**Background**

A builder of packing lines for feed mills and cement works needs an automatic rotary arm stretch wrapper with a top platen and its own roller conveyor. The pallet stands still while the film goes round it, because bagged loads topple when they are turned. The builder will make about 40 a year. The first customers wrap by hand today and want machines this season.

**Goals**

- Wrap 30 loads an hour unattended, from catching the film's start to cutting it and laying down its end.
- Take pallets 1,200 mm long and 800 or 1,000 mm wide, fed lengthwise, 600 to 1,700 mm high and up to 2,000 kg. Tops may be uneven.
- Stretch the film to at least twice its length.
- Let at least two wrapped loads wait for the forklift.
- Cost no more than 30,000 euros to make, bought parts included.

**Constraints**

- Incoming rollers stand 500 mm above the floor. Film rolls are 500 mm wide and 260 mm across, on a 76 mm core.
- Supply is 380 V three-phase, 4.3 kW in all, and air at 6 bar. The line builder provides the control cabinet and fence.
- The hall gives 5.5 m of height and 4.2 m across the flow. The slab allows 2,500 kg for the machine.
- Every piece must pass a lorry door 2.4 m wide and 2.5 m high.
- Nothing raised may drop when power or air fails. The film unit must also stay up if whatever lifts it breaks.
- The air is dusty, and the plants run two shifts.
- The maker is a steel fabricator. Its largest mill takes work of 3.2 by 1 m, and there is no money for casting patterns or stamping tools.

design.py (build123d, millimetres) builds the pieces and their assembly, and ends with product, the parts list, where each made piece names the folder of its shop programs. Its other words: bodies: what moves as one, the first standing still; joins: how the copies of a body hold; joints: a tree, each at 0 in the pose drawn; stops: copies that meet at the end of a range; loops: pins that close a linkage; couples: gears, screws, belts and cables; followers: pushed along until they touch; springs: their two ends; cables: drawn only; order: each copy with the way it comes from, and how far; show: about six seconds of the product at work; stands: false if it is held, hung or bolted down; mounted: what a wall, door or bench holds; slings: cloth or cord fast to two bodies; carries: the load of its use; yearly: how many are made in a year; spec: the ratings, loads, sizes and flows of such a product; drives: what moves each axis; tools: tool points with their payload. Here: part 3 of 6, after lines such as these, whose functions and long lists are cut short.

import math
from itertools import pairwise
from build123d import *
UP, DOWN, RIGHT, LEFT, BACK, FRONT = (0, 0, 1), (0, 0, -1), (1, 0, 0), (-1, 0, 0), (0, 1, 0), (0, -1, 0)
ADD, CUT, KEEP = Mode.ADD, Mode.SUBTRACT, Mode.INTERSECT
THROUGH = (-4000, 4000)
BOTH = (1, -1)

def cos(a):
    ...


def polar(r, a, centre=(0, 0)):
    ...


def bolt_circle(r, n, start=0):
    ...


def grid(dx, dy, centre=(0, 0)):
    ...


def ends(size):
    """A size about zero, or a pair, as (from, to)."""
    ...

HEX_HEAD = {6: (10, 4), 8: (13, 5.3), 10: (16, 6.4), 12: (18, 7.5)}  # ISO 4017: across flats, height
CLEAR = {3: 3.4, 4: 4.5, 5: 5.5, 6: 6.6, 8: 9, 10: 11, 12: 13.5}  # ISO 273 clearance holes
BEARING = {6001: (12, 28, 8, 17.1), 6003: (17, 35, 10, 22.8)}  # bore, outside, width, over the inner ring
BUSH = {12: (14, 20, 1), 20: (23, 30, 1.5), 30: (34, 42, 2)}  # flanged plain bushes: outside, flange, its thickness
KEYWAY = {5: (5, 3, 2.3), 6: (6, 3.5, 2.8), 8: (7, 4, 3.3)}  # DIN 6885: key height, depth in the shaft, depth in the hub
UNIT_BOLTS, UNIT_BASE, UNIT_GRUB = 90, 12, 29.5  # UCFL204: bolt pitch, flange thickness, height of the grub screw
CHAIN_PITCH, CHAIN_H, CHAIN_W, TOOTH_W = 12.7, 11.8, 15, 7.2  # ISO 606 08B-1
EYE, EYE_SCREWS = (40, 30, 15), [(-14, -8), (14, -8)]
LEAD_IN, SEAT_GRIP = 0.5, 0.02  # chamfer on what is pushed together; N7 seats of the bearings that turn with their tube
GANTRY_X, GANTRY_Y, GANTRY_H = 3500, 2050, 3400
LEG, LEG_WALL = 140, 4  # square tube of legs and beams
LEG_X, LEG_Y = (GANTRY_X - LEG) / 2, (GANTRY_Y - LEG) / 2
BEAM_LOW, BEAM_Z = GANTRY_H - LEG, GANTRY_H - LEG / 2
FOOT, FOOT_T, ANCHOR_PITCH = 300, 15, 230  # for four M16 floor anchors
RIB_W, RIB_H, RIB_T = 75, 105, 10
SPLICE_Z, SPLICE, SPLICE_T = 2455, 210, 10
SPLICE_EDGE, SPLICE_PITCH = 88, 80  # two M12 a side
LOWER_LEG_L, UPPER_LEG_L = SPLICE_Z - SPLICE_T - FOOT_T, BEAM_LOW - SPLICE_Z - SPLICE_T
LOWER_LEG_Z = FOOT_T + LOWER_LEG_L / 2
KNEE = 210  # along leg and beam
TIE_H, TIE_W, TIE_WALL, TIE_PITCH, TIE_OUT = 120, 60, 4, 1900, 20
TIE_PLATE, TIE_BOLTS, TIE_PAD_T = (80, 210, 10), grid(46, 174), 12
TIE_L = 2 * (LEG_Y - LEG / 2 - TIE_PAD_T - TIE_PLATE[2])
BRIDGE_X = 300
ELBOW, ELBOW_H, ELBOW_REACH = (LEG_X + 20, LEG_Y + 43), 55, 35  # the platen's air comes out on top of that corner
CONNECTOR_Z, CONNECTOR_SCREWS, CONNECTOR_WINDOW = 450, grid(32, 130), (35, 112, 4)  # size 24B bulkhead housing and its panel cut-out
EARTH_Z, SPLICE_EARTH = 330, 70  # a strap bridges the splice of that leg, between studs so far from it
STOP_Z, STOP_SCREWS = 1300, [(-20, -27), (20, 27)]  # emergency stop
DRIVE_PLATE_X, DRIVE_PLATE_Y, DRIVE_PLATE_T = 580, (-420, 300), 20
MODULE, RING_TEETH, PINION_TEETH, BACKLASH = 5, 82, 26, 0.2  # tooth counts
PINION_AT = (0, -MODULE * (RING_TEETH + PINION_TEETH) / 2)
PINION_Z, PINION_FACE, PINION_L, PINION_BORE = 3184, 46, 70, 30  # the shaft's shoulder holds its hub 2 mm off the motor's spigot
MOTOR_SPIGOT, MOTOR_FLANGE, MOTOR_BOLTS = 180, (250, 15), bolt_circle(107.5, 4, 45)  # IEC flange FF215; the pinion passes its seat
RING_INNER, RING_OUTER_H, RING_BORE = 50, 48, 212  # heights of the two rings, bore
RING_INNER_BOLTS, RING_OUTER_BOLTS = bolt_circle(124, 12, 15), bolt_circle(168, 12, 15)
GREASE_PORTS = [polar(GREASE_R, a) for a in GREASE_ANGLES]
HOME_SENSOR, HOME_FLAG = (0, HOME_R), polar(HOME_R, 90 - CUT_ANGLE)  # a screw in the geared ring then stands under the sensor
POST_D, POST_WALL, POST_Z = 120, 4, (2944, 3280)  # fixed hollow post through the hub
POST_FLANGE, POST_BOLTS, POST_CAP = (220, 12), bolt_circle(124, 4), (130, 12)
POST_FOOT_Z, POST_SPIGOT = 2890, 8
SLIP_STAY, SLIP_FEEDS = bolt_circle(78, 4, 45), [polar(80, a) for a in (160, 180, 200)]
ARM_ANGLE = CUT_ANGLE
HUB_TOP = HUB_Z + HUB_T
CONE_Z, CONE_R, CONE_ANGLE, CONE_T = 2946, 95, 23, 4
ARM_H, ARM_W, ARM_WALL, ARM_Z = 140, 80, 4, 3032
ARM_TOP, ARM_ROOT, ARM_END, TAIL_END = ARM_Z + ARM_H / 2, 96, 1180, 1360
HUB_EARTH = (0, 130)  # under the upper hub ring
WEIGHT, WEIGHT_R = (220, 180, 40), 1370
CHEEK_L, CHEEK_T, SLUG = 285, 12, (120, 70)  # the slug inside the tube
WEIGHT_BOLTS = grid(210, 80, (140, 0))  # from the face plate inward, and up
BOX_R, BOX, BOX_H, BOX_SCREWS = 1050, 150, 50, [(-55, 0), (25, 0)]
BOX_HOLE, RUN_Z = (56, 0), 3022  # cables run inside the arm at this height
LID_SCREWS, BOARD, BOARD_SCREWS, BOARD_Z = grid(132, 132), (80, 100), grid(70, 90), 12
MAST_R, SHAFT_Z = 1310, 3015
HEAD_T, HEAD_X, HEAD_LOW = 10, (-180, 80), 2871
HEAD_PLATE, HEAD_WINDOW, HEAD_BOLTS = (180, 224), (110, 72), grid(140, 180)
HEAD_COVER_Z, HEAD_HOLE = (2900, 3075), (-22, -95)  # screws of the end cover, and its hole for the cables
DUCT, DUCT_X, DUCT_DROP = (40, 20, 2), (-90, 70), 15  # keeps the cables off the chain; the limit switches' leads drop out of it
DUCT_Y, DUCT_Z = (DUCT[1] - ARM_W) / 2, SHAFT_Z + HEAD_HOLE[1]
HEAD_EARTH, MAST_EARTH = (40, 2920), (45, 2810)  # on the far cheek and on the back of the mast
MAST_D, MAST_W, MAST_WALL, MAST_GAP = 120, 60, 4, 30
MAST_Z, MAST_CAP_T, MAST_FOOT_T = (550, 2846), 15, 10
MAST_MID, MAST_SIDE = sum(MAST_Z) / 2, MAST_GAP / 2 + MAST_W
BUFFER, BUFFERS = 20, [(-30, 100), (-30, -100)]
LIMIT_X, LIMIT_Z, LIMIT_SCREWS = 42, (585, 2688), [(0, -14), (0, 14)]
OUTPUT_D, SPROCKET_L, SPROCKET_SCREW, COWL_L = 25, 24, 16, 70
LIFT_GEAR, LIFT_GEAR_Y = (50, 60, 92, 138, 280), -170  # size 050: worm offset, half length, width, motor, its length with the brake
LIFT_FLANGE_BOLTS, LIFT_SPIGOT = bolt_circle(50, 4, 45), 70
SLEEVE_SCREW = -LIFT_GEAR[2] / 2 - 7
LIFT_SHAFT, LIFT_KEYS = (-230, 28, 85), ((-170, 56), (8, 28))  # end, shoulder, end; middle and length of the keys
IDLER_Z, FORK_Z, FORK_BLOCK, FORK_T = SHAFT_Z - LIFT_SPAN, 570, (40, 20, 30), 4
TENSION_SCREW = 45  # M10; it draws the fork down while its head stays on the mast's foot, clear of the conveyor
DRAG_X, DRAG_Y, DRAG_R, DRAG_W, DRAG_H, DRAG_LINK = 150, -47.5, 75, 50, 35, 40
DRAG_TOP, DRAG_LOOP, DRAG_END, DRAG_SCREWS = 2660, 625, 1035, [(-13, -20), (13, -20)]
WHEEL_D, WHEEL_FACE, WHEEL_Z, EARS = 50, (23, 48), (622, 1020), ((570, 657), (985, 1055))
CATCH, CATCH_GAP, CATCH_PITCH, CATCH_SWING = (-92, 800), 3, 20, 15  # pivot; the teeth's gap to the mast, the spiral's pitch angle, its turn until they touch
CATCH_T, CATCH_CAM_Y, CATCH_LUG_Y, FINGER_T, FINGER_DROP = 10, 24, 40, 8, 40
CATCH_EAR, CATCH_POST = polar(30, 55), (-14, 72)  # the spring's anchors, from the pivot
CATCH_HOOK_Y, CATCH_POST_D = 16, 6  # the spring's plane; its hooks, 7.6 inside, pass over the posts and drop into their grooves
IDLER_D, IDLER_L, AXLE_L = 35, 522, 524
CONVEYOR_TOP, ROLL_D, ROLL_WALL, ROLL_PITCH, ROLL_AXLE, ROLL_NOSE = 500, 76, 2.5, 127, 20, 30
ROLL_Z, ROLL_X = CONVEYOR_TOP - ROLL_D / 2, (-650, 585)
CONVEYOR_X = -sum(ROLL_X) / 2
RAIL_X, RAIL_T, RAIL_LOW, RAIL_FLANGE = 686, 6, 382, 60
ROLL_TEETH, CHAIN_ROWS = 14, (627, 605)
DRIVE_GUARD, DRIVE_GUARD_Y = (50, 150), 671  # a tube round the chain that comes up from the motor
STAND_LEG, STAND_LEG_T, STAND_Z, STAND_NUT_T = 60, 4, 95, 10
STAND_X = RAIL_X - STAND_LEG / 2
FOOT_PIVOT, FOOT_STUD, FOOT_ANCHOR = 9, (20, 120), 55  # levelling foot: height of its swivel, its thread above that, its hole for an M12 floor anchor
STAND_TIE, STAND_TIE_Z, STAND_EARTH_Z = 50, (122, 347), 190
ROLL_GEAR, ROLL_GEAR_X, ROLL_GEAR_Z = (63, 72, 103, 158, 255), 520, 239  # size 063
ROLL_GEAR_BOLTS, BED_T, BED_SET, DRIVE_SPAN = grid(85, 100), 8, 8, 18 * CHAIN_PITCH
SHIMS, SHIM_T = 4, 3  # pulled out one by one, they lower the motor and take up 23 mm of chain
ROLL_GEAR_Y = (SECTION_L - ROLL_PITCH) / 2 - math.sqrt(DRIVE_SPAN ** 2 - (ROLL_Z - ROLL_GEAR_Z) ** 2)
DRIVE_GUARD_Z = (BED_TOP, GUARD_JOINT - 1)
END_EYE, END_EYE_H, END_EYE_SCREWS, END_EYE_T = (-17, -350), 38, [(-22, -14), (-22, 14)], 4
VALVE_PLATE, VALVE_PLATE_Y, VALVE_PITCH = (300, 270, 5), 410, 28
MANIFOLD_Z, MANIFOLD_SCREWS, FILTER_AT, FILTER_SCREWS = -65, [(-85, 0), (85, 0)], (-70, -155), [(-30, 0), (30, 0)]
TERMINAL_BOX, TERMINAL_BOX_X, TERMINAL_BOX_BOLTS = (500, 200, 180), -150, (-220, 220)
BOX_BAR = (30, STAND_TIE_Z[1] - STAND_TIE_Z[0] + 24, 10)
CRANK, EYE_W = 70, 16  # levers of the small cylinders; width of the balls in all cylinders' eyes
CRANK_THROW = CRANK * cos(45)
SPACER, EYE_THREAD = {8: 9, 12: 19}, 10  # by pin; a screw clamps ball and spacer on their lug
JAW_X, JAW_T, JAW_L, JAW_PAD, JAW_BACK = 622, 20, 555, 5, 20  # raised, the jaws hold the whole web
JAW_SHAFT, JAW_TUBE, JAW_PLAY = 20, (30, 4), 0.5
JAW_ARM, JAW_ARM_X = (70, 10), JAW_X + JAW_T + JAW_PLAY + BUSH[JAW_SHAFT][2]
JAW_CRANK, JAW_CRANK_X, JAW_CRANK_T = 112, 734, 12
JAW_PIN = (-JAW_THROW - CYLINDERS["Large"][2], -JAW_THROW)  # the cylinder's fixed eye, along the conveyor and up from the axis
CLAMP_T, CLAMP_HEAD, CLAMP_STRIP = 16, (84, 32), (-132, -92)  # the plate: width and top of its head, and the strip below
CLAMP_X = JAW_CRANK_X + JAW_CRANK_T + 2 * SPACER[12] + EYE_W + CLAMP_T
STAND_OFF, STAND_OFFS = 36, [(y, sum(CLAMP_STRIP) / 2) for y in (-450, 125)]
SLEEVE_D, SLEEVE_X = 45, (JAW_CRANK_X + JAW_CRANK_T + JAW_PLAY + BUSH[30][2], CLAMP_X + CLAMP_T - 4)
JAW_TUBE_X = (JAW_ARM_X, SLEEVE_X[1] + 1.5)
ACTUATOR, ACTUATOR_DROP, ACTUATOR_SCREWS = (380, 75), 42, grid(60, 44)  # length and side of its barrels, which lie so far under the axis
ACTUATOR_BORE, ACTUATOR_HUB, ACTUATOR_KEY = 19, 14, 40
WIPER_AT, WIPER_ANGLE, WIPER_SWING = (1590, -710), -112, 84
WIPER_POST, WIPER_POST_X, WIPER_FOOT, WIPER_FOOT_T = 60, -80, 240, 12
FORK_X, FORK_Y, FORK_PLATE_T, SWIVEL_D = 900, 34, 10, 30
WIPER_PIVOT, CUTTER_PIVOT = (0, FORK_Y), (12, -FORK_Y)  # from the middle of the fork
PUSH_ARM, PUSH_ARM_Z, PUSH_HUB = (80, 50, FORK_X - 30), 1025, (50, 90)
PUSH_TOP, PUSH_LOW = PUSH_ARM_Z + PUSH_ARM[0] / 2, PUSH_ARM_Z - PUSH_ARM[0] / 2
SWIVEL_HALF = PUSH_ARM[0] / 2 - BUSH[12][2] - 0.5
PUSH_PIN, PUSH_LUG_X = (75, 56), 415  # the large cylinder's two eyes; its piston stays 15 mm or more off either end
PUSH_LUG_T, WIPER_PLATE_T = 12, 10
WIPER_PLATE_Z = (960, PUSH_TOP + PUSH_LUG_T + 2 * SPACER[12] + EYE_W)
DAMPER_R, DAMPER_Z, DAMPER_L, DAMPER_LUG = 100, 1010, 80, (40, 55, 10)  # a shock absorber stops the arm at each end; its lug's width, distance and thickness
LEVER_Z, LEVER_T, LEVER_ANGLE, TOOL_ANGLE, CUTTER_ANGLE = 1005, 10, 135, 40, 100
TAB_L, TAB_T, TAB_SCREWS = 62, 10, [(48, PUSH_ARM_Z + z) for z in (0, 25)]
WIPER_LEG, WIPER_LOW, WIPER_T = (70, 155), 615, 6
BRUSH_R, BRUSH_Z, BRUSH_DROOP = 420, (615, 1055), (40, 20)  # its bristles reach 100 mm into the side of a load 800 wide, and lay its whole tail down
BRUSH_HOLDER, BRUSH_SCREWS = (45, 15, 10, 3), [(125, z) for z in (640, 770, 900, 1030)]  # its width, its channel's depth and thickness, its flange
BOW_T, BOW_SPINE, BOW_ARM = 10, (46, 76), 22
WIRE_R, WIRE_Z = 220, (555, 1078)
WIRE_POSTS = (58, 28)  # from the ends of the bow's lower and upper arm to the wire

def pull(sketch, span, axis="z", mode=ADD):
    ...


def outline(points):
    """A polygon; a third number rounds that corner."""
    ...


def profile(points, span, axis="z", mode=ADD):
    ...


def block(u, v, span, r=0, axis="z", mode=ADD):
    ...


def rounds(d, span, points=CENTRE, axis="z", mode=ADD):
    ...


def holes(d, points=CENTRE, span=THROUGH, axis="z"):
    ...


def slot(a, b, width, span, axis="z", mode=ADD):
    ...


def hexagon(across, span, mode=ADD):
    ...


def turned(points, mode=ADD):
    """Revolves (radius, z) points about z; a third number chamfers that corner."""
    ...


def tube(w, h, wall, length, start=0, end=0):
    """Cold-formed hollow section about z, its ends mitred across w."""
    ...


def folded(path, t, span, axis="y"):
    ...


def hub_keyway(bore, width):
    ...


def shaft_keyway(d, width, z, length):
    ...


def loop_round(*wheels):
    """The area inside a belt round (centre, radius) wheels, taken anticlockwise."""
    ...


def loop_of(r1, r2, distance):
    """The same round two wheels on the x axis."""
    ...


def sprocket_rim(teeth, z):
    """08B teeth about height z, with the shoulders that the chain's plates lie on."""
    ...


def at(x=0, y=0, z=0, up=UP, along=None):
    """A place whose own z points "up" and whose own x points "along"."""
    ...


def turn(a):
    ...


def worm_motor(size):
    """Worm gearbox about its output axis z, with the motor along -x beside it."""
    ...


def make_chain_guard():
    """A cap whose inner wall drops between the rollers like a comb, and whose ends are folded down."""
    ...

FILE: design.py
def make_drive_guard():
    with BuildPart() as p:
        tube(*DRIVE_GUARD, 3, DRIVE_GUARD_Z[1] - DRIVE_GUARD_Z[0])
        holes(65, [(ROLL_GEAR_Y - DRIVE_GUARD_Y, ROLL_GEAR_Z - sum(DRIVE_GUARD_Z) / 2)], (-DRIVE_GUARD[0], 0), "x")  # passes the sprocket
    return p.part


def make_gravity_roller():
    """Tube with two sealed bearing heads and their spacing noses."""
    (left, right), nose, bore, inside = ROLL_X, RAIL_X - RAIL_T - 0.3, ROLL_AXLE / 2 + 0.1, ROLL_D / 2 - ROLL_WALL
    with BuildPart() as p:
        turned([(bore, -nose), (ROLL_NOSE / 2, -nose), (ROLL_NOSE / 2, left), (ROLL_D / 2, left), (ROLL_D / 2, right), (ROLL_NOSE / 2, right), (ROLL_NOSE / 2, nose),
                (bore, nose), (bore, right - 25), (inside, right - 25), (inside, left + 25), (bore, left + 25)])
    return p.part


def make_driven_roller():
    with BuildPart() as p:
        add(make_gravity_roller())
        for x in CHAIN_ROWS:
            sprocket_rim(ROLL_TEETH, x)
        holes(ROLL_AXLE + 0.2)
    return p.part


def make_roller_axle():
    half = RAIL_X - RAIL_T
    with BuildPart() as p:
        rounds(ROLL_AXLE, 2 * half)
        for side in BOTH:
            holes(10, span=(side * (half - 22), side * half))
    return p.part


def make_stand_leg():  # a channel, open to the outside
    half = STAND_LEG / 2
    with BuildPart() as p:
        folded([(half, half), (-half, half), (-half, -half), (half, -half)], STAND_LEG_T, RAIL_LOW - STAND_Z, "z")
    return p.part


def make_stand_tie():
    with BuildPart() as p:
        tube(STAND_TIE, STAND_TIE, 3, 2 * STAND_X - STAND_LEG)
    return p.part


def make_box_bar():
    with BuildPart() as p:
        block(*BOX_BAR[:2], (0, BOX_BAR[2]))
        holes(6, [(0, z - sum(STAND_TIE_Z) / 2) for z in STAND_TIE_Z])
    return p.part


def make_stand_nut_plate():
    with BuildPart() as p:
        block(STAND_LEG, STAND_LEG, (0, STAND_NUT_T), 6)
        holes(16)
    return p.part


def make_foot_base():
    with BuildPart() as p:
        turned([(0, 0), (40, 0), (40, 5), (14, 17), (5.3, 17), (0, FOOT_PIVOT)])
        pull(loop_round(((0, 0), 36), ((0, FOOT_ANCHOR), 15)), (0, 5))
        holes(13, [(0, FOOT_ANCHOR)])
    return p.part


def make_foot_stud():
    with BuildPart() as p:
        turned([(0, 0), (5, 8), (5, 12), (8, 12), (8, FOOT_STUD[1]), (0, FOOT_STUD[1])])
        hexagon(17, (12, FOOT_STUD[0]))
    return p.part


def make_motor_bed():
    with BuildPart() as p:
        block((-58, STAND_X - STAND_LEG / 2 - ROLL_GEAR_X), (-75, 106), (0, BED_T), 8)
        for x, y in ROLL_GEAR_BOLTS:  # the motor slides for the fine setting of its chain
            slot((x, y - BED_SET), (x, y + BED_SET), CLEAR[8], THROUGH, mode=CUT)
    return p.part


def make_motor_shim():  # its open slots let it be drawn out past the slackened screws
    (x, y), half = ROLL_GEAR_BOLTS[0], ROLL_GEAR[2] / 2
    with BuildPart() as p:
        block((-half - 20, half), 2 * ROLL_GEAR[1], (0, SHIM_T), 4)
        for side in BOTH:
            slot((-x, side * y), (2 * half, side * y), CLEAR[8] + 1, THROUGH, mode=CUT)
    return p.part


def make_conveyor_motor():
    offset, half, _, motor, length = ROLL_GEAR
    with BuildPart() as p:
        worm_motor(ROLL_GEAR)
        rounds(motor, (-half - length, -half - length + COWL_L), [(offset, 0)], "x")
        holes(8, [(y, x) for x, y in ROLL_GEAR_BOLTS], (-half, 25 - half), "y")
        holes(OUTPUT_D + 0.2)
    return p.part


def make_conveyor_motor_shaft():
    end = CHAIN_ROWS[1] - ROLL_GEAR_X + CHAIN_W / 2
    with BuildPart() as p:
        turned([(0, -ROLL_GEAR[2] / 2), (OUTPUT_D / 2, -ROLL_GEAR[2] / 2), (OUTPUT_D / 2, end, 1), (0, end)])
        slot((0, end - 26), (0, end - 7), 8, (8.5, 15.5), "x")  # its key
    return p.part


def make_eye_bracket():
    with BuildPart() as p:
        folded([(-34, 0), (0, 0), (0, END_EYE_H + 6)], END_EYE_T, 50)
        holes(CLEAR[5], END_EYE_SCREWS)
        holes(4, [(u, END_EYE_H + v) for u, v in EYE_SCREWS], axis="x")
    return p.part


def make_end_chain_guard():
    with BuildPart() as p:
        add(make_chain_guard())
        holes(CLEAR[5], [(END_EYE[0] + x, END_EYE[1] + y) for x, y in END_EYE_SCREWS])
    return p.part


def make_valve_plate():
    width, height, t = VALVE_PLATE
    with BuildPart() as p:
        block(width, (-height, 0), (-t, 0))
        block(140, (MANIFOLD_Z - 16, MANIFOLD_Z + 16), THROUGH, 5, mode=CUT)  # for the hoses
        holes(5, [(y, MANIFOLD_Z + z) for y, z in MANIFOLD_SCREWS] + [(y - FILTER_AT[0], FILTER_AT[1] + z) for y, z in FILTER_SCREWS])
    return p.part


def make_valve_manifold():
    with BuildPart() as p:
        block(190, 60, (0, 20), 3)
        for k in range(-2, 3):
            block((VALVE_PITCH * k - 12, VALVE_PITCH * k + 12), 70, (20, 52), 2)
        holes(CLEAR[5], MANIFOLD_SCREWS)
    return p.part

def make_filter_regulator():
    with BuildPart() as p:
        block(76, 20, (0, 3), 3)
        block(44, 40, (3, 47), 5)
        rounds(32, (20, 48), [(0, 25)], "y")  # knob
        rounds(38, (-100, -20), [(0, 25)], "y")  # bowl
        rounds(38, (47, 62))  # gauge
        holes(CLEAR[5], FILTER_SCREWS)
    return p.part


def make_terminal_box():
    w, h, depth = TERMINAL_BOX
    with BuildPart() as p:
        block(w, h, (0, depth), 6)
        block(w - 3, h - 3, (1.5, depth - 1.5), 4.5, mode=CUT)
        for x in TERMINAL_BOX_BOLTS:
            block((x - BOX_BAR[0] / 2, x + BOX_BAR[0] / 2), BOX_BAR[1], (0, 1.5), 4)
        holes(CLEAR[6], grid(2 * TERMINAL_BOX_BOLTS[1], STAND_TIE_Z[1] - STAND_TIE_Z[0]))
    return p.part


# Air cylinders, with the rear eye at the origin and its pin along x
def ball_seat(pin, play):
    r = pin / 2 + 4.5 + play
    return [(pin / 2, -EYE_W / 2), (r - 3, -EYE_W / 2), (r, -3), (r, 3), (r - 3, EYE_W / 2), (pin / 2, EYE_W / 2)]


def make_eye_ball(pin):
    with BuildPart() as p:
        turned(ball_seat(pin, 0))
    return p.part


def cylinder_eye(z, pin):
    rounds(pin + 16, EYE_W - 4, [(0, z)], "x")
    holes(pin, [(0, z)], axis="x")
    revolve(outline(ball_seat(pin, 0.1)).moved(at(z=z, up=RIGHT) * Plane.XZ.location), Axis((0, 0, z), RIGHT), mode=CUT)


def make_barrel(size):
    bore, stroke, closed, rod, pin = size
    start, end = 45, 45 + stroke + 20
    with BuildPart() as p:
        turned([(0, pin + 8), (bore / 2 + 3, pin + 8, 1), (bore / 2 + 3, start), (bore / 2 + 1, start), (bore / 2 + 1, end), (bore / 2 + 3, end), (bore / 2 + 3, end + 25, 1),
                (rod / 2 + 5, end + 25), (rod / 2 + 5, end + 38), (0, end + 38)])
        block(EYE_W - 4, pin + 8, (pin, pin + 9))
        cylinder_eye(0, pin)
        rounds(11, (0, bore / 2 + 16), [(0, start - 12), (0, end + 12)], "y")  # ports with flow controls
        holes(bore, span=(start, end))
        holes(rod + 0.1, span=(end, closed))
    return p.part


def make_rod(size):
    bore, _, closed, rod, pin = size
    with BuildPart() as p:
        rounds(bore - 0.1, (45, 65))
        rounds(rod, (65, closed - pin - 14))
        rounds(pin - 1, (65, closed - pin))
        cylinder_eye(closed, pin)
    return p.part


def spacer(pin):
    with BuildPart() as p:
        turned([(pin / 2 + 0.1, 0, 0.3), (pin / 2 + 4, 0, LEAD_IN), (pin / 2 + 4, SPACER[pin], LEAD_IN), (pin / 2 + 0.1, SPACER[pin], 0.3)])
    return p.part


def make_small_spacer():
    return spacer(8)


def make_large_spacer():
    return spacer(12)


# Film clamp; x runs along the conveyor, y up and z outward along the jaws' axis
def make_clamp_stand_off():
    length = CLAMP_X - CONVEYOR_X - RAIL_X
    with BuildPart() as p:
        turned([(0, 0), (STAND_OFF / 2, 0, 1), (STAND_OFF / 2, length, 1), (0, length)])
        holes(12, span=(length - 26, length))
    return p.part


def make_clamp_plate():
    (width, top), (low, high) = CLAMP_HEAD, CLAMP_STRIP
    left, right = STAND_OFFS[0][0] - 22, STAND_OFFS[1][0] + 22
    with BuildPart() as p:
        profile([(left, low, 8), (right, low, 8), (right, high, 8), (width / 2, high, 12), (width / 2, top, 6), (-width / 2, top, 6), (-width / 2, high, 12), (left, high, 8)], (0, CLAMP_T))
        holes(SLEEVE_D + 0.4)
        holes(CLEAR[8], ACTUATOR_SCREWS)
        holes(CLEAR[12], STAND_OFFS)
    return p.part


def make_clamp_bar():
    x, y = JAW_PIN
    with BuildPart() as p:
        block((x - 15, x + 15), (CLAMP_STRIP[0] + 5, y + 15), (0, CLAMP_T), 5)
        holes(12, [JAW_PIN])
    return p.part


def seated_tube(outside, bore, seat, depth, length):
    """A tube with a seat for a bush in each end."""
    with BuildPart() as p:
        turned([(outside / 2, 0, LEAD_IN), (outside / 2, length, LEAD_IN), (seat / 2, length, LEAD_IN), (seat / 2, length - depth), (bore / 2, length - depth),
                (bore / 2, depth), (seat / 2, depth), (seat / 2, 0, LEAD_IN)])
    return p.part


def make_clamp_sleeve():
    return seated_tube(SLEEVE_D, SLEEVE_D - 12, BUSH[30][0], 15, SLEEVE_X[1] - SLEEVE_X[0])


def make_jaw_tube():
    d, wall = JAW_TUBE
    return seated_tube(d, d - 2 * wall, BUSH[JAW_SHAFT][0], 21, JAW_TUBE_X[1] - JAW_TUBE_X[0])


def make_jaw_shaft():
    step = CLAMP_X + CLAMP_T + JAW_PLAY - JAW_X
    end = step + ACTUATOR[1] + ACTUATOR_HUB
    with BuildPart() as p:
        turned([(0, 0), (JAW_SHAFT / 2, 0, 1), (JAW_SHAFT / 2, step), (ACTUATOR_BORE / 2, step), (ACTUATOR_BORE / 2, end, 1), (0, end)])
        shaft_keyway(ACTUATOR_BORE, 6, step + ACTUATOR[1] / 2, ACTUATOR_KEY)
    return p.part


def make_front_jaw():
    with BuildPart() as p:
        rounds(2 * JAW_BACK, (0, JAW_T))
        profile([(0, -JAW_PAD), (-JAW_L, -JAW_PAD, 3), (-JAW_L, 4 - JAW_BACK, 7), (0, -JAW_BACK)], (0, JAW_T))
        holes(JAW_SHAFT + 0.4)
    return p.part


def make_rear_jaw():
    root = JAW_BACK + 3
    with BuildPart() as p:
        profile([(root, -JAW_PAD), (JAW_L, -JAW_PAD, 3), (JAW_L, 4 - JAW_BACK, 7), (root, -JAW_BACK)], (0, JAW_T))
    return p.part


def make_jaw_arm():
    length, t = JAW_ARM
    with BuildPart() as p:
        rounds(2 * JAW_BACK + 2, (0, t))
        block((0, length), (1 - JAW_BACK, -JAW_PAD - 1), (0, t), 5)
        holes(JAW_TUBE[0] + 0.4)
    return p.part


def make_jaw_crank():
    with BuildPart() as p:
        pull(loop_of(23, 15, JAW_CRANK), (0, JAW_CRANK_T))
        holes(JAW_TUBE[0] + 0.4)
        holes(12, [(JAW_CRANK, 0)])
    return p.part


def make_jaw_pad():
    with BuildPart() as p:
        block((JAW_BACK + 5, JAW_L - 5), JAW_T, (0, JAW_PAD))
    return p.part


def make_jaw_actuator():
    (length, side), (width, top) = ACTUATOR, CLAMP_HEAD
    low, high = (z - ACTUATOR_DROP for z in ends(side))
    with BuildPart() as p:
        block(width, (low, top), (0, side), 6)
        block((low + 2, high - 2), (2, side - 2), length, 10, "x")
        for j in BOTH:
            block((low, high), (0, side), (j * (length / 2 - 30), j * length / 2), 6, "x")
            rounds(11, (low - 16, low), [(j * (length / 2 - 15), side / 2)], "y")  # ports with flow controls
        holes(35.2)
        holes(8, ACTUATOR_SCREWS, (0, 16))
    return p.part


def make_jaw_actuator_pinion():
    with BuildPart() as p:
        rounds(35, (JAW_PLAY, ACTUATOR[1] + ACTUATOR_HUB))
        holes(ACTUATOR_BORE)
        hub_keyway(ACTUATOR_BORE, 6)
        holes(6, [(0, ACTUATOR[1] + ACTUATOR_HUB / 2)], (0, 30), "y")
    return p.part


# Cut-and-wipe unit
def make_wiper_foot():
    with BuildPart() as p:
        block(WIPER_FOOT, WIPER_FOOT, (0, WIPER_FOOT_T), 10)
        holes(14, grid(WIPER_FOOT - 50, WIPER_FOOT - 50))
    return p.part


def make_wiper_post():
    with BuildPart() as p:
        tube(WIPER_POST, WIPER_POST, 4, WIPER_PLATE_Z[1] - WIPER_FOOT_T)
    return p.part


def make_lower_bearing_plate():
    (width, y, t), post = DAMPER_LUG, WIPER_POST_X + WIPER_POST / 2
    near, far, inner, outer = DAMPER_R - width / 2 - 8, DAMPER_R + width / 2 + 8, y - 10, y + t + 8
    swung = [polar(v, -90 - WIPER_SWING, polar(u, -WIPER_SWING)) for u, v in ((near, outer), (far, outer), (far, inner))]
    with BuildPart() as p:
        profile([(post, -30), *((*q, 6) for q in swung), (30, -62, 15), (far, inner, 6), (far, outer, 6), (-15, outer, 10), (post, 30)], (0, WIPER_PLATE_T))
        holes(26)
        holes(10, bolt_circle(UNIT_BOLTS / 2, 2, 90))
    return p.part


def make_damper_lug():
    with BuildPart() as p:
        half, foot = DAMPER_LUG[0] / 2, WIPER_PLATE_Z[0] + WIPER_PLATE_T - DAMPER_Z
        profile([(-half, foot), (half, foot), (half, half, 15), (-half, half, 15)], (0, DAMPER_LUG[2]))
        holes(16)
    return p.part


def make_shock_absorber():  # with its plunger pushed in to the stop collar
    with BuildPart() as p:
        turned([(0, 0), (8, 0, 1), (8, DAMPER_L - 8), (6, DAMPER_L - 8), (6, DAMPER_L), (0, DAMPER_L)])
    return p.part


def make_upper_bearing_plate():
    back, (x, y) = WIPER_POST_X - WIPER_POST / 2, PUSH_PIN
    with BuildPart() as p:
        profile([(back, -30, 8), (-15, -62, 10), (30, -62, 15), (x + 20, y - 15, 15), (x + 20, y + 20, 15), (-15, y + 20, 10), (back, 30, 8)], (0, WIPER_PLATE_T))
        holes(26)
        holes(10, bolt_circle(UNIT_BOLTS / 2, 2, 90))
        holes(12, [PUSH_PIN])
    return p.part


def make_push_shaft():
    with BuildPart() as p:
        low, high = WIPER_PLATE_Z[0] - 35, WIPER_PLATE_Z[1] + WIPER_PLATE_T + 35
        turned([(0, low - PUSH_ARM_Z), (10, low - PUSH_ARM_Z, 1), (10, high - PUSH_ARM_Z, 1), (0, high - PUSH_ARM_Z)])
    return p.part


def make_push_hub():
    with BuildPart() as p:
        block(PUSH_HUB[0], PUSH_HUB[0], PUSH_HUB[1])
        holes(20.05)
        holes(8, [(0, -25), (0, 25)], (0, PUSH_HUB[0]), "y")
    return p.part


def make_push_arm():
    with BuildPart() as p:
        tube(*PUSH_ARM[:2], 3, PUSH_ARM[2] - PUSH_HUB[0] / 2)
    return p.part


def make_push_lug():
    with BuildPart() as p:
        block(60, PUSH_ARM[1] - 14, (0, PUSH_LUG_T), 6)
        holes(12)
    return p.part


def make_cylinder_lug():
    y = FORK_Y + CRANK_THROW
    with BuildPart() as p:
        profile([(-30, PUSH_ARM[1] / 2), (30, PUSH_ARM[1] / 2), (12, y + 12, 10), (-12, y + 12, 10)], (0, LEVER_T))
        holes(8, [(0, y)])
    return p.part


def fork_plate(d):
    with BuildPart() as p:
        wide = FORK_Y + 20
        profile([(-90, -19), (-20, -wide, 10), (CUTTER_PIVOT[0] + 20, -wide, 18), (WIPER_PIVOT[0] + 20, wide, 18), (-20, wide, 10), (-90, 19)], (0, FORK_PLATE_T))
        holes(d, [WIPER_PIVOT, CUTTER_PIVOT])
    return p.part


def make_upper_fork_plate():
    return fork_plate(12)


def make_lower_fork_plate():
    return fork_plate(10)


def make_swivel():
    half = SWIVEL_HALF
    with BuildPart() as p:
        turned([(BUSH[12][0] / 2, -half, LEAD_IN), (SWIVEL_D / 2, -half, LEAD_IN), (SWIVEL_D / 2, half, LEAD_IN), (BUSH[12][0] / 2, half, LEAD_IN)])
    return p.part


def make_swivel_lever():
    with BuildPart() as p:
        rounds(SWIVEL_D + 10, (0, LEVER_T))
        slot((0, 0), (CRANK, 0), 20, (0, LEVER_T))
        holes(SWIVEL_D + 0.4)
        holes(8, [(CRANK, 0)])
    return p.part


def swivel_edge():
    """The edge that is welded to the swivel, from its foot up, notched round the lever."""
    r, low, high = SWIVEL_D / 2, LEVER_Z - 2, LEVER_Z + LEVER_T + 2
    return [(r, PUSH_LOW + 3), (r, low), (r + 13, low), (r + 13, high), (r, high), (r, PUSH_TOP - 3)]


def make_wiper_tab():
    with BuildPart() as p:
        profile([*swivel_edge(), (TAB_L, PUSH_TOP - 3, 6), (TAB_L, PUSH_LOW + 3, 6)], (0, TAB_T))
        holes(8, TAB_SCREWS)
    return p.part


def make_wiper_plate():
    (inner, outer), root = WIPER_LEG, TAB_SCREWS[0][0] - 14
    with BuildPart() as p:
        profile([(root, PUSH_LOW + 3, 6), (root, PUSH_TOP - 3, 6), (outer, PUSH_TOP - 3, 6), (outer, WIPER_LOW, 6), (inner, WIPER_LOW, 6), (inner, PUSH_LOW + 3, 6)], (0, WIPER_T))
        holes(CLEAR[8], TAB_SCREWS)
        holes(6, BRUSH_SCREWS)
    return p.part


def make_wiper_brush():
    (low, top), root, (width, depth, t, flange) = BRUSH_Z, WIPER_LEG[1], BRUSH_HOLDER
    with BuildPart() as p:
        block((root - width, root), BRUSH_Z, (-flange, 0))
        block((root - depth, root), BRUSH_Z, (-t, 0))
        profile([(root, low), (BRUSH_R, low - BRUSH_DROOP[0]), (BRUSH_R, top - BRUSH_DROOP[1]), (root, top)], (flange - t, -flange))
        holes(CLEAR[6], BRUSH_SCREWS)
    return p.part


def make_cutter_bow():
    (low, high), (back, front), half = WIRE_Z, BOW_SPINE, BOW_ARM / 2
    tips = [WIRE_R - post for post in WIRE_POSTS]
    with BuildPart() as p:
        profile([*swivel_edge(), (back, PUSH_TOP - 3, 5), (back, high + half, 8), (tips[1], high + half), (tips[1], high - half), (front, high - half, 12), (front, low + half, 4), (tips[0], low + half), (tips[0], low - half),
                 (back, low - half, 20), (back, PUSH_LOW + 3, 8)], (0, BOW_T))
        for tip, z in zip(tips, WIRE_Z):
            holes(5, [(z, BOW_T / 2)], (tip - 13, tip), "x")
    return p.part


def make_wire_insulator():
    with BuildPart() as p:
        turned([(0, -10), (2.5, -10), (2.5, 0), (8, 0), (8, 8), (6, 10), (6, 14), (8, 16), (8, 24), (2, 24), (2, 32), (0, 32)])
    return p.part


def make_wire_tensioner():
    with BuildPart() as p:
        turned([(0, -10), (2.5, -10), (2.5, 0), (8, 0), (8, 24), (5, 24), (5, 55), (2, 55), (2, 62), (0, 62)])
    return p.part


# The assembly is written as the fitter does it: each put gives copies their place, body, joins and step.
# Every screw and nut goes in with medium-strength threadlocker.
PLACES, BODIES, JOINS, ORDER, MOUNTED = {}, {"frame": []}, [], [], []
JOINTS, STOPS, LOOPS, COUPLES, DRIVES, FOLLOWERS, SPRINGS, SLINGS, TOOLS, CABLES = [], [], [], [], [], [], [], [], [], []
BARRELS = {}


def numbers(vector):
    return [round(v, 4) + 0.0 for v in vector]


def listed(names):
    return [names] if isinstance(names, str) else list(names)


class Bench:
    """A frame to place in, the body that the copies belong to, and the steps that put them there."""

    def __init__(self, frame=Location(), body="frame", steps=ORDER):
        self.frame, self.body, self.steps = frame, body, steps

    def on(self, place=Location(), body=None):
        return Bench(self.frame * place, body or self.body, self.steps)

    def aside(self, place=Location(), body=None):
        return Bench(self.frame * place, body or self.body, [])

    def point(self, *xyz):
        return numbers((self.frame * Pos(*xyz)).position)

    def via(self, *points):
        """Corners of a cable that go with this bench's body."""
        return [(self.body, Vector(self.point(*q))) for q in points]

    def way(self, direction, place=Location()):
        here = self.frame * place
        return numbers((here * Pos(*direction)).position - here.position)

    def copy(self, piece, place, body=None):
        PLACES.setdefault(piece, []).append(self.frame * place)
        name = f"{piece}-{len(PLACES[piece])}"
        BODIES.setdefault(body or self.body, []).append(name)
        return name

    def approach(self, place, way, travel, then=None):
        direction = self.way(way) if way else self.way(UP, place)
        return {"path": [[travel * v for v in direction], self.way(then)]} if then else {"from": direction, "travel": travel}

    def put(self, piece, *places, way=None, travel=None, then=None, body=None, **joins):
        """Copies come from "way", or along their own z, and a screw travels its length; "then" leads on to the outside."""
        travel = travel or (float(piece.split("x")[-1]) + 5 if "screw M" in piece else 60)
        names, steps = [], {}
        for place in places:
            names.append(self.copy(piece, place, body))
            approach = self.approach(place, way, travel, then)
            steps.setdefault(str(approach), {"put": [], **approach})["put"].append(names[-1])
        self.steps += steps.values()
        JOINS.extend([name, other, kind] for kind, others in joins.items() for other in listed(others) for name in names)
        return names[0] if len(names) == 1 else names

    def unit(self, place, parts, way=None, travel=60, then=None, turned_by=0):
        """The parts of one bought unit go in together; parts maps each to its body, and the last may stand turned."""
        names = [self.copy(piece, place * turn(turned_by * (k == len(parts))), body) for k, (piece, body) in enumerate(parts.items(), 1)]
        self.steps.append({"put": names, **self.approach(place, way, travel, then)})
        return names

    def wind(self, piece, place):
        name = self.copy(piece, place)
        self.steps.append({"put": [name], "in_place": "wound"})
        return name

    def take(self, name, other, way, travel, then=None):
        self.steps += [{"group": name, "steps": other.steps}, {"put": [f"@{name}"], **self.approach(Location(), way, travel, then)}]

    def joint(self, name, place=Location(), kind="hinge", on=None, **more):
        """A joint along the place's own z, which moves the body of the same name."""
        JOINTS.append({"name": name, "type": kind, "on": on or self.body, "moves": name, "at": numbers((self.frame * place).position), "axis": self.way(UP, place), **more})
        return name

    def loop(self, first, second, place):
        LOOPS.append({"between": [first, second], "at": numbers((self.frame * place).position), "axis": self.way(UP, place)})


def join(kind, name, *others):
    JOINS.extend([name, other, kind] for other in others)


def fit_bearing(bench, size, place, way, outer, inner):
    """A ball bearing; outer and inner are the bodies of its rings."""
    return bench.unit(place, {f"Bearing {size} outer ring": outer, f"Bearing {size} inner ring": inner}, way, 80)


def fit_flange_bearing(bench, place, shaft_body):
    bench.unit(place, {"Flange bearing": None, "Flange bearing insert": shaft_body})
    bench.put("Hex screw M10x25", *[place * at(x, y, UNIT_BASE) for x, y in bolt_circle(UNIT_BOLTS / 2, 2)])
    bench.put("Set screw M6x6", place * at(0, 16, UNIT_GRUB, BACK), body=shaft_body)


def fit_sensor(bench, piece, place, nut):
    """An M12 sensor, its face at the place, locked by a nut at that height."""
    bench.put(piece, place, travel=50)
    bench.put("Thin nut M12x1", place * at(z=nut), travel=55)


def fit_photocell(bench, place):
    bench.put("Photocell", place, travel=30)
    bench.put("Cap screw M4x20", *[place * at(x, y, EYE[2]) for x, y in EYE_SCREWS])


def fit_spring(bench, piece, start, end, body, way, shank=8):
    """A tension spring between the shanks of two anchors; the one at the start moves with that body."""
    along = (Vector(end) - Vector(start)).normalized()
    hooks = tuple(Vector(start) + shank / 2 * along), tuple(Vector(end) - shank / 2 * along)
    spring = bench.put(piece, at(*hooks[0], tuple(along), way), way=way)
    SPRINGS.append({"copy": spring, "from": [body, bench.point(*hooks[0])], "to": [bench.body, bench.point(*hooks[1])]})


def placed(name, piece):
    return [place * piece for place in PLACES[name]]


def fit_gantry():
    shop = Bench()
    corners = [(-1, -1), (1, -1), (-1, 1), (1, 1)]
    for k, (i, j) in enumerate(corners, 1):
        leg = shop.aside(Pos(i * LEG_X, j * LEG_Y))
        foot = leg.put("Foot plate", at())
        post = leg.put("Supply leg" if (i, j) == (1, 1) else "Lower leg", at(0, 0, LOWER_LEG_Z, (0, 0, i * j), (i, 0, 0)), way=UP, weld=foot)
        leg.put("Foot rib", *[turn(a) * at(LEG / 2, RIB_T / 2, FOOT_T, FRONT) for a in range(0, 360, 90)], weld=[foot, post], way=UP)
        leg.put("Splice plate", at(z=SPLICE_Z - SPLICE_T), weld=post)
        leg.put("Tie pad", *[at(i * TIE_OUT, -j * LEG / 2, LOWER_LEG_Z + side * TIE_PITCH / 2, (0, -j, 0)) for side in BOTH], weld=post)
        if (i, j) == (1, 1):
            leg.put("Earth stud", *[at(0, LEG / 2, z, BACK) for z in (EARTH_Z, SPLICE_Z - SPLICE_EARTH)], weld=post)
        shop.take(f"leg {k}", leg, UP, 100)
        MOUNTED.append(foot)
    for k, (i, j) in enumerate(corners, 1):
        place = Pos(i * (LEG_X + TIE_OUT), 0, LOWER_LEG_Z + j * TIE_PITCH / 2)
        tie = shop.aside(place)
        bar = tie.put("Tie", at(up=FRONT))
        plates = [at(0, side * TIE_L / 2, 0, (0, side, 0)) for side in BOTH]
        tie.put("Tie plate", *plates, weld=bar)
        shop.take(f"tie {k}", tie, (i, 0, 0), 150)
        shop.on(place).put("Hex screw M10x20", *[plate * at(x, y, 0, DOWN) for plate in plates for x, y in TIE_BOLTS])

    top, middle = shop.aside(), shop.aside()
    bridge = middle.put("Bridge beam", *[at(i * BRIDGE_X, 0, BEAM_Z, BACK) for i in BOTH], weld=middle.put("Drive plate", at(z=BEAM_LOW - DRIVE_PLATE_T)), way=UP)
    top.take("bridge", middle, UP, 60)  # machined as one
    front = top.put("Front beam", at(0, -LEG_Y, BEAM_Z, LEFT, FRONT), way=FRONT, weld=bridge)
    rear = top.put("Rear beam", at(0, LEG_Y, BEAM_Z, RIGHT, BACK), way=BACK, weld=bridge)
    sides = {i: top.put("Side beam", at(i * LEG_X, 0, BEAM_Z, (0, -i, 0), (i, 0, 0)), way=(i, 0, 0), travel=200, weld=[front, rear]) for i in BOTH}
    for i, j in corners:
        corner = top.on(Pos(i * LEG_X, j * LEG_Y))
        beams = [rear if j > 0 else front, sides[i]]
        post = corner.put("Upper leg", at(z=BEAM_LOW - UPPER_LEG_L / 2), way=DOWN, weld=beams)
        for beam, inward in zip(beams, (Vector(-i, 0), Vector(0, -j))):
            out = (inward + DOWN).normalized()
            centre = inward * LEG / 2 + (0, 0, BEAM_LOW) + out * (KNEE * cos(45) - LEG / 2)
            corner.put("Knee", at(*centre, tuple(inward + UP), tuple(out)), way=tuple(out), weld=[post, beam])
        corner.put("Splice plate", at(z=SPLICE_Z), way=DOWN, weld=post)
        if (i, j) == (1, 1):
            corner.put("Earth stud", at(0, LEG / 2, SPLICE_Z + SPLICE_EARTH, BACK), weld=post)
    shop.take("top frame", top, UP, 200)
    for side in (shop.on(Pos(i * LEG_X, j * LEG_Y, SPLICE_Z) * turn(a)) for i, j in corners for a in range(0, 360, 90)):
        side.put("Hex screw M12x35", *[at(SPLICE_EDGE, k * SPLICE_PITCH / 2, SPLICE_T) for k in BOTH])
        side.put("Nut M12", *[at(SPLICE_EDGE, k * SPLICE_PITCH / 2, -SPLICE_T, DOWN) for k in BOTH], travel=20)

    shop.put("Grommet 50x4", at(BRIDGE_X, LEG_Y, GANTRY_H), travel=20, snap=rear)
    shop.put("Hose elbow", at(*ELBOW, GANTRY_H), travel=15)
    socket, button = (at(LEG_X, LEG_Y + LEG / 2, z, BACK, LEFT) for z in (CONNECTOR_Z, STOP_Z))
    shop.put("Connector", socket)
    shop.unit(button, {"Stop box": None, "Stop button": None})
    shop.put("Cap screw M4x12", *[socket * at(x, y, 5) for x, y in CONNECTOR_SCREWS], *[button * at(x, y, 5) for x, y in STOP_SCREWS], travel=70)


def fit_arm():
    shop = Bench()
    shop.joint("arm", at(z=HUB_TOP))
    arm = shop.aside(turn(ARM_ANGLE), "arm")
    cone = arm.put("Hub cone", at(z=CONE_Z))
    floor = arm.put("Lower hub ring", at(z=CONE_Z + CONE_T), travel=220, weld=cone)
    beam = arm.put("Arm tube", at((ARM_ROOT + ARM_END) / 2, 0, ARM_Z, RIGHT, UP), weld=[cone, floor])
    tail = arm.put("Tail tube", at(-(ARM_ROOT + TAIL_END) / 2, 0, ARM_Z, LEFT, UP), weld=[cone, floor])
    stiffener = arm.aside(Pos(0, 0, ARM_TOP))
    ring = stiffener.put("Upper hub ring", at())
    stiffener.put("Earth stud", at(*HUB_EARTH, 0, DOWN), weld=ring)
    arm.take("hub ring", stiffener, UP, 80)
    join("weld", ring, cone, beam, tail)
    arm.put("Hub flange", at(z=HUB_TOP, up=DOWN), way=UP, weld=cone)
    head = arm.on(Pos(MAST_R, 0))
    cheeks = [head.put("Motor cheek", at(0, -ARM_W / 2, SHAFT_Z, FRONT), weld=beam),
              head.put("Bearing cheek", at(0, ARM_W / 2 + HEAD_T, SHAFT_Z, FRONT), way=BACK, weld=beam)]
    head.put("Head roof", at(z=ARM_TOP - 6), weld=[beam, *cheeks])
    head.put("Head plate", at(z=HEAD_LOW - HEAD_T), way=DOWN, weld=cheeks)
    head.put("Cable duct", at(sum(DUCT_X) / 2, DUCT_Y, DUCT_Z, RIGHT, UP), travel=180, weld=cheeks[0])
    head.put("Earth stud", at(HEAD_EARTH[0], ARM_W / 2 + HEAD_T, HEAD_EARTH[1], BACK), weld=cheeks[1])
    rings = arm.unit(at(z=HUB_TOP), {"Slewing ring outer": None, "Slewing ring inner": "frame"}, travel=80, turned_by=-ARM_ANGLE)
    arm.put("Cap screw M12x55", *[at(x, y, HUB_TOP + RING_OUTER_H - 13) for x, y in RING_OUTER_BOLTS])
    arm.put("Hex screw M8x16", at(*HOME_FLAG, HUB_TOP + RING_OUTER_H))
    shop.take("arm", arm, DOWN, 150)
    shop.put("Hex screw M12x45", *[at(x, y, BEAM_LOW) for x, y in RING_INNER_BOLTS])
    shop.put("Grease nipple", *[at(x, y, BEAM_LOW) for x, y in GREASE_PORTS], travel=12)
    fit_sensor(shop, "Proximity sensor", at(*HOME_SENSOR, HUB_TOP + RING_OUTER_H + HEX_HEAD[8][1] + 3), BEAM_LOW - HUB_TOP - RING_OUTER_H - HEX_HEAD[8][1] - 3)

    mesh = 90 + 180 / PINION_TEETH - (ARM_ANGLE + 90) * RING_TEETH / PINION_TEETH
    motor, drive = at(*PINION_AT, BEAM_LOW), shop.aside()
    pinion = drive.on(Pos(*PINION_AT) * turn(mesh), shop.joint("pinion", at(*PINION_AT, PINION_Z)))
    case, _, shaft = drive.unit(motor, {"Arm motor": None, "Arm motor cowl": None, "Arm motor shaft": "pinion"}, turned_by=mesh)
    pinion.put("Key 8x56", at(PINION_BORE / 2 - KEYWAY[8][1], 0, PINION_Z + PINION_L / 2 + 1), way=RIGHT, travel=10)
    gear = pinion.put("Pinion", at(z=PINION_Z), way=DOWN, travel=90)
    pinion.put("Pinion washer", at(z=PINION_Z, up=DOWN))
    pinion.put("Hex screw M10x25", at(z=PINION_Z - 5, up=DOWN))
    shop.take("arm drive", drive, UP, 130)
    shop.put("Hex screw M12x35", *[motor * at(x, y, MOTOR_FLANGE[1]) for x, y in MOTOR_BOLTS])
    COUPLES.append({"follows": "pinion", "drive": "arm", "ratio": -RING_TEETH / PINION_TEETH, "between": [gear, rings[0]]})
    DRIVES.append({"joint": "arm", "by": [case, shaft], "rated": 650, "peak": 1300, "speed": 90, "brake": True})  # 1.1 kW through 30:1 and 82:26

    post = shop.aside()
    pipe = post.put("Post tube", at(z=POST_Z[0]))
    post.put("Post flange", at(z=BEAM_LOW), weld=pipe)
    post.put("Post cap", at(z=POST_Z[1]), weld=pipe)
    foot = post.put("Post foot", at(z=POST_FOOT_Z), way=DOWN, weld=pipe)
    post.put("Bush 20x21.5", at(z=POST_FOOT_Z + 2, up=DOWN), press=foot)
    post.unit(at(z=HUB_TOP), {"Slip ring stator": None, "Slip ring rotor": "arm"}, DOWN, 390, turned_by=ARM_ANGLE)
    post.put("Cap screw M8x30", *[at(x, y, BEAM_LOW + POST_FLANGE[1]) for x, y in SLIP_STAY])
    shop.take("post", post, UP, 400)
    shop.put("Hex screw M10x25", *[at(x, y, BEAM_LOW + POST_FLANGE[1]) for x, y in POST_BOLTS])

    arm = shop.on(turn(ARM_ANGLE), "arm")
    weight = arm.aside(Pos(-WEIGHT_R, 0, ARM_Z))
    face = weight.put("Weight face", at(up=LEFT))
    weight.put("Weight slug", at(up=RIGHT, along=UP), weld=face)
    outside = ARM_W / 2 + 0.5
    weight.put("Weight cheek", at(0, -outside, 0, FRONT), at(0, outside, 0, BACK), weld=face)
    arm.take("counterweight", weight, LEFT, 320)
    arm.put("Hex screw M12x120", *[at(x - WEIGHT_R, outside + CHEEK_T, ARM_Z + z, BACK) for x, z in WEIGHT_BOLTS])
    arm.put("Nut M12", *[at(x - WEIGHT_R, -outside - CHEEK_T, ARM_Z + z, FRONT) for x, z in WEIGHT_BOLTS], travel=20)

    arm.put("Grommet 50x4", at(BOX_R, -ARM_W / 2, RUN_Z, FRONT), travel=20, snap=beam)
    box = arm.on(Pos(BOX_R, 0, ARM_TOP))
    box.put("Junction box", at())
    box.put("Cap screw M4x8", *[at(x, y, 3) for x, y in BOX_SCREWS], travel=60)
    box.put("Sensor board", at(z=BOARD_Z))
    box.put("Cap screw M3x8", *[at(x, y, BOARD_Z + 1.6) for x, y in BOARD_SCREWS], travel=45)
    box.put("Junction box lid", at(z=BOX_H - 6))
    box.put("Cap screw M4x16", *[at(x, y, BOX_H) for x, y in LID_SCREWS])

def fit_mast():
    arm = Bench(turn(ARM_ANGLE) * Pos(MAST_R, 0), "arm")
    mast = arm.aside()
    foot = mast.put("Mast foot", at(z=MAST_Z[0] - MAST_FOOT_T))
    tubes = [mast.put(name, at(0, side * (MAST_GAP + MAST_W) / 2, MAST_MID), weld=foot) for name, side in (("Mast tube", 1), ("Mast sensor tube", -1))]
    mast.put("Mast strip", at(MAST_D / 2 - 2 * MAST_WALL - 2, 0, MAST_MID), way=RIGHT, weld=tubes)
    mast.put("Mast cap", at(z=MAST_Z[1]), weld=tubes)
    mast.put("Drag chain tab", at(DRAG_X, DRAG_Y + DRAG_H / 2 + 6, DRAG_TOP, FRONT), way=RIGHT, weld=tubes[1])
    mast.put("Earth stud", at(MAST_D / 2, *MAST_EARTH, RIGHT), weld=tubes[0])
    mast.put("Buffer", *[at(x, y, z, up) for z, up in zip(MAST_Z, (UP, DOWN)) for x, y in BUFFERS], travel=15)
    for z in LIMIT_Z:
        switch = at(LIMIT_X, -MAST_SIDE, z, FRONT)
        mast.put("Limit switch", switch)
        mast.put("Cap screw M4x12", *[switch * at(x, y, 6) for x, y in LIMIT_SCREWS], travel=30)
    fork, wheel = mast.aside(), at(0, 0, IDLER_Z, BACK)
    base = fork.put("Fork block", at(z=FORK_Z))
    fork.put("Fork cheek", at(0, -FORK_BLOCK[1] / 2, IDLER_Z, FRONT), weld=base)
    fork.put("Fork cheek", at(0, FORK_BLOCK[1] / 2 + FORK_T, IDLER_Z, FRONT), way=BACK, weld=base)
    idler, _ = fork.unit(wheel, {"Idler sprocket": arm.joint("lift idler", wheel), "Idler sprocket hub": None}, UP, 90)
    fork.put("Idler pin", wheel)
    mast.take("chain tensioner", fork, LEFT, 120)
    mast.put("Tension screw", at(z=MAST_Z[0] - MAST_FOOT_T, up=DOWN), travel=TENSION_SCREW + 5)  # its locking patch keeps the setting, in place of threadlocker
    arm.take("mast", mast, DOWN, 20)
    for j in BOTH:
        arm.put("Hex screw M12x25", *[at(x, y, HEAD_LOW) for x, y in HEAD_BOLTS if j * y > 0], then=(0, 200 * j, 0))

    axis = at(0, 0, SHAFT_Z, BACK)
    head = arm.on(axis)
    shaft = head.on(turn(-90), arm.joint("lift shaft", axis))
    gearbox = at(z=LIFT_GEAR_Y)
    case, _, sleeve = head.unit(gearbox, {"Lift motor": None, "Lift motor cowl": None, "Lift motor sleeve": shaft.body}, DOWN, turned_by=-90)
    for x, y in LIFT_FLANGE_BOLTS:
        head.put("Hex screw M8x20", at(x, y, -ARM_W / 2 - HEAD_T - 10, DOWN), travel=22, then=(2 * x, 2 * y, 0))
    sprocket = shaft.put("Lift sprocket", at(), way=BACK, travel=140)
    keyed = shaft.aside()
    keyed.put("Lift shaft", at())
    for z, length in LIFT_KEYS:
        keyed.put(f"Key 8x{length}", at(OUTPUT_D / 2 - KEYWAY[8][1], 0, z), way=RIGHT, travel=10)
    shaft.take("lift shaft", keyed, UP, 310)
    shaft.put("Set screw M6x10", at(0, OUTPUT_D / 2 + 10, SPROCKET_SCREW, BACK), travel=120)
    shaft.put("Set screw M6x10", at(0, OUTPUT_D / 2 + 10, LIFT_GEAR_Y + SLEEVE_SCREW, BACK))
    fit_flange_bearing(head, at(z=ARM_W / 2 + HEAD_T), shaft.body)
    arm.put("Duct bush", *[at(x, DUCT_Y, DUCT_Z, way, UP) for x, way in zip(DUCT_X, (LEFT, RIGHT))], travel=20, press="Cable duct-1")
    cover = at(HEAD_X[1], 0, SHAFT_Z, RIGHT)
    arm.put("Grommet 32x2", cover * at(*HEAD_HOLE, 2), travel=20, snap=arm.put("Head cover", cover))
    arm.put("Button screw M5x12", *[cover * at(side * (ARM_W + HEAD_T) / 2, z - SHAFT_Z, 2) for side in BOTH for z in HEAD_COVER_Z])
    COUPLES.append({"follows": "lift idler", "drive": "lift shaft", "between": [idler, sprocket], "belt": "Lift chain-1"})
    # 0.37 kW through 80:1, rated at the gearbox's 65 N m; the motor's 4 N m spring brake holds eight times the loaded carriage
    DRIVES.append({"joint": "lift", "by": [case, sleeve], "rated": 1600, "peak": 2700, "speed": 72, "brake": True})


def fit_wheel(bench, name, place, plate_t, wheel_from=None, nut_from=None):
    bench.unit(place, {"Guide wheel stud": None, "Guide wheel": bench.joint(name, place * at(z=WHEEL_FACE[0]))}, travel=27, then=wheel_from)
    bench.put("Nut M12", place * at(z=-plate_t, up=DOWN), travel=17, then=nut_from)


def idler_roller(bench, name, place, axle="Idler axle"):
    """Axle, tube and two bearings, built aside about the middle of the tube."""
    idler = bench.aside(place)
    pin = idler.put(axle, at())
    roller = idler.put("Idler tube", at(), travel=540, body=idler.joint(name))
    for side in BOTH:
        outer, inner = fit_bearing(idler, 6001, at(z=side * (IDLER_L / 2 - BEARING[6001][2]), up=(0, 0, side)), None, name, None)
        join("press", roller, outer)
        join("press", pin, inner)
    return idler


def fit_catch(car, back):
    (x, z), pivot = CATCH, at(CATCH[0], 0, CATCH[1], FRONT)
    bench = car.on(pivot)
    bench.put("Catch lug", at(z=CATCH_LUG_Y), way=RIGHT, weld=back)
    bench.put("Catch spring lug", at(z=-CATCH_LUG_Y - CATCH_T), way=RIGHT, weld=back)
    catch = bench.aside(body=bench.joint("catch", range=[0, CATCH_SWING]))
    hub = catch.put("Catch hub", at())
    finger = catch.put("Catch finger", at(z=-FINGER_T / 2), weld=hub)
    catch.put("Catch cam", at(z=CATCH_CAM_Y), weld=hub)
    catch.put("Catch cam", at(z=-CATCH_CAM_Y - CATCH_T), way=DOWN, weld=hub)
    catch.put("Bush 12x16", at(z=SWIVEL_HALF), at(z=-SWIVEL_HALF, up=DOWN), press=hub)
    catch.put("Short spring post", at(*CATCH_EAR, -CATCH_CAM_Y), travel=10, then=(0, 60, 0))
    bench.take("catch", catch, RIGHT, 80)
    bench.put("Shoulder screw 12x90", at(z=-CATCH_LUG_Y), travel=170)
    bench.put("Long spring post", at(*CATCH_POST, -CATCH_LUG_Y), travel=10, then=(80, 0, 0))
    fit_spring(car, "Catch spring", *((x + u, CATCH_HOOK_Y, z + v) for u, v in (CATCH_EAR, CATCH_POST)), catch.body, FRONT, CATCH_POST_D)
    FOLLOWERS.append({"joint": catch.body, "between": [finger, "Lift chain-1"], "toward": 1})
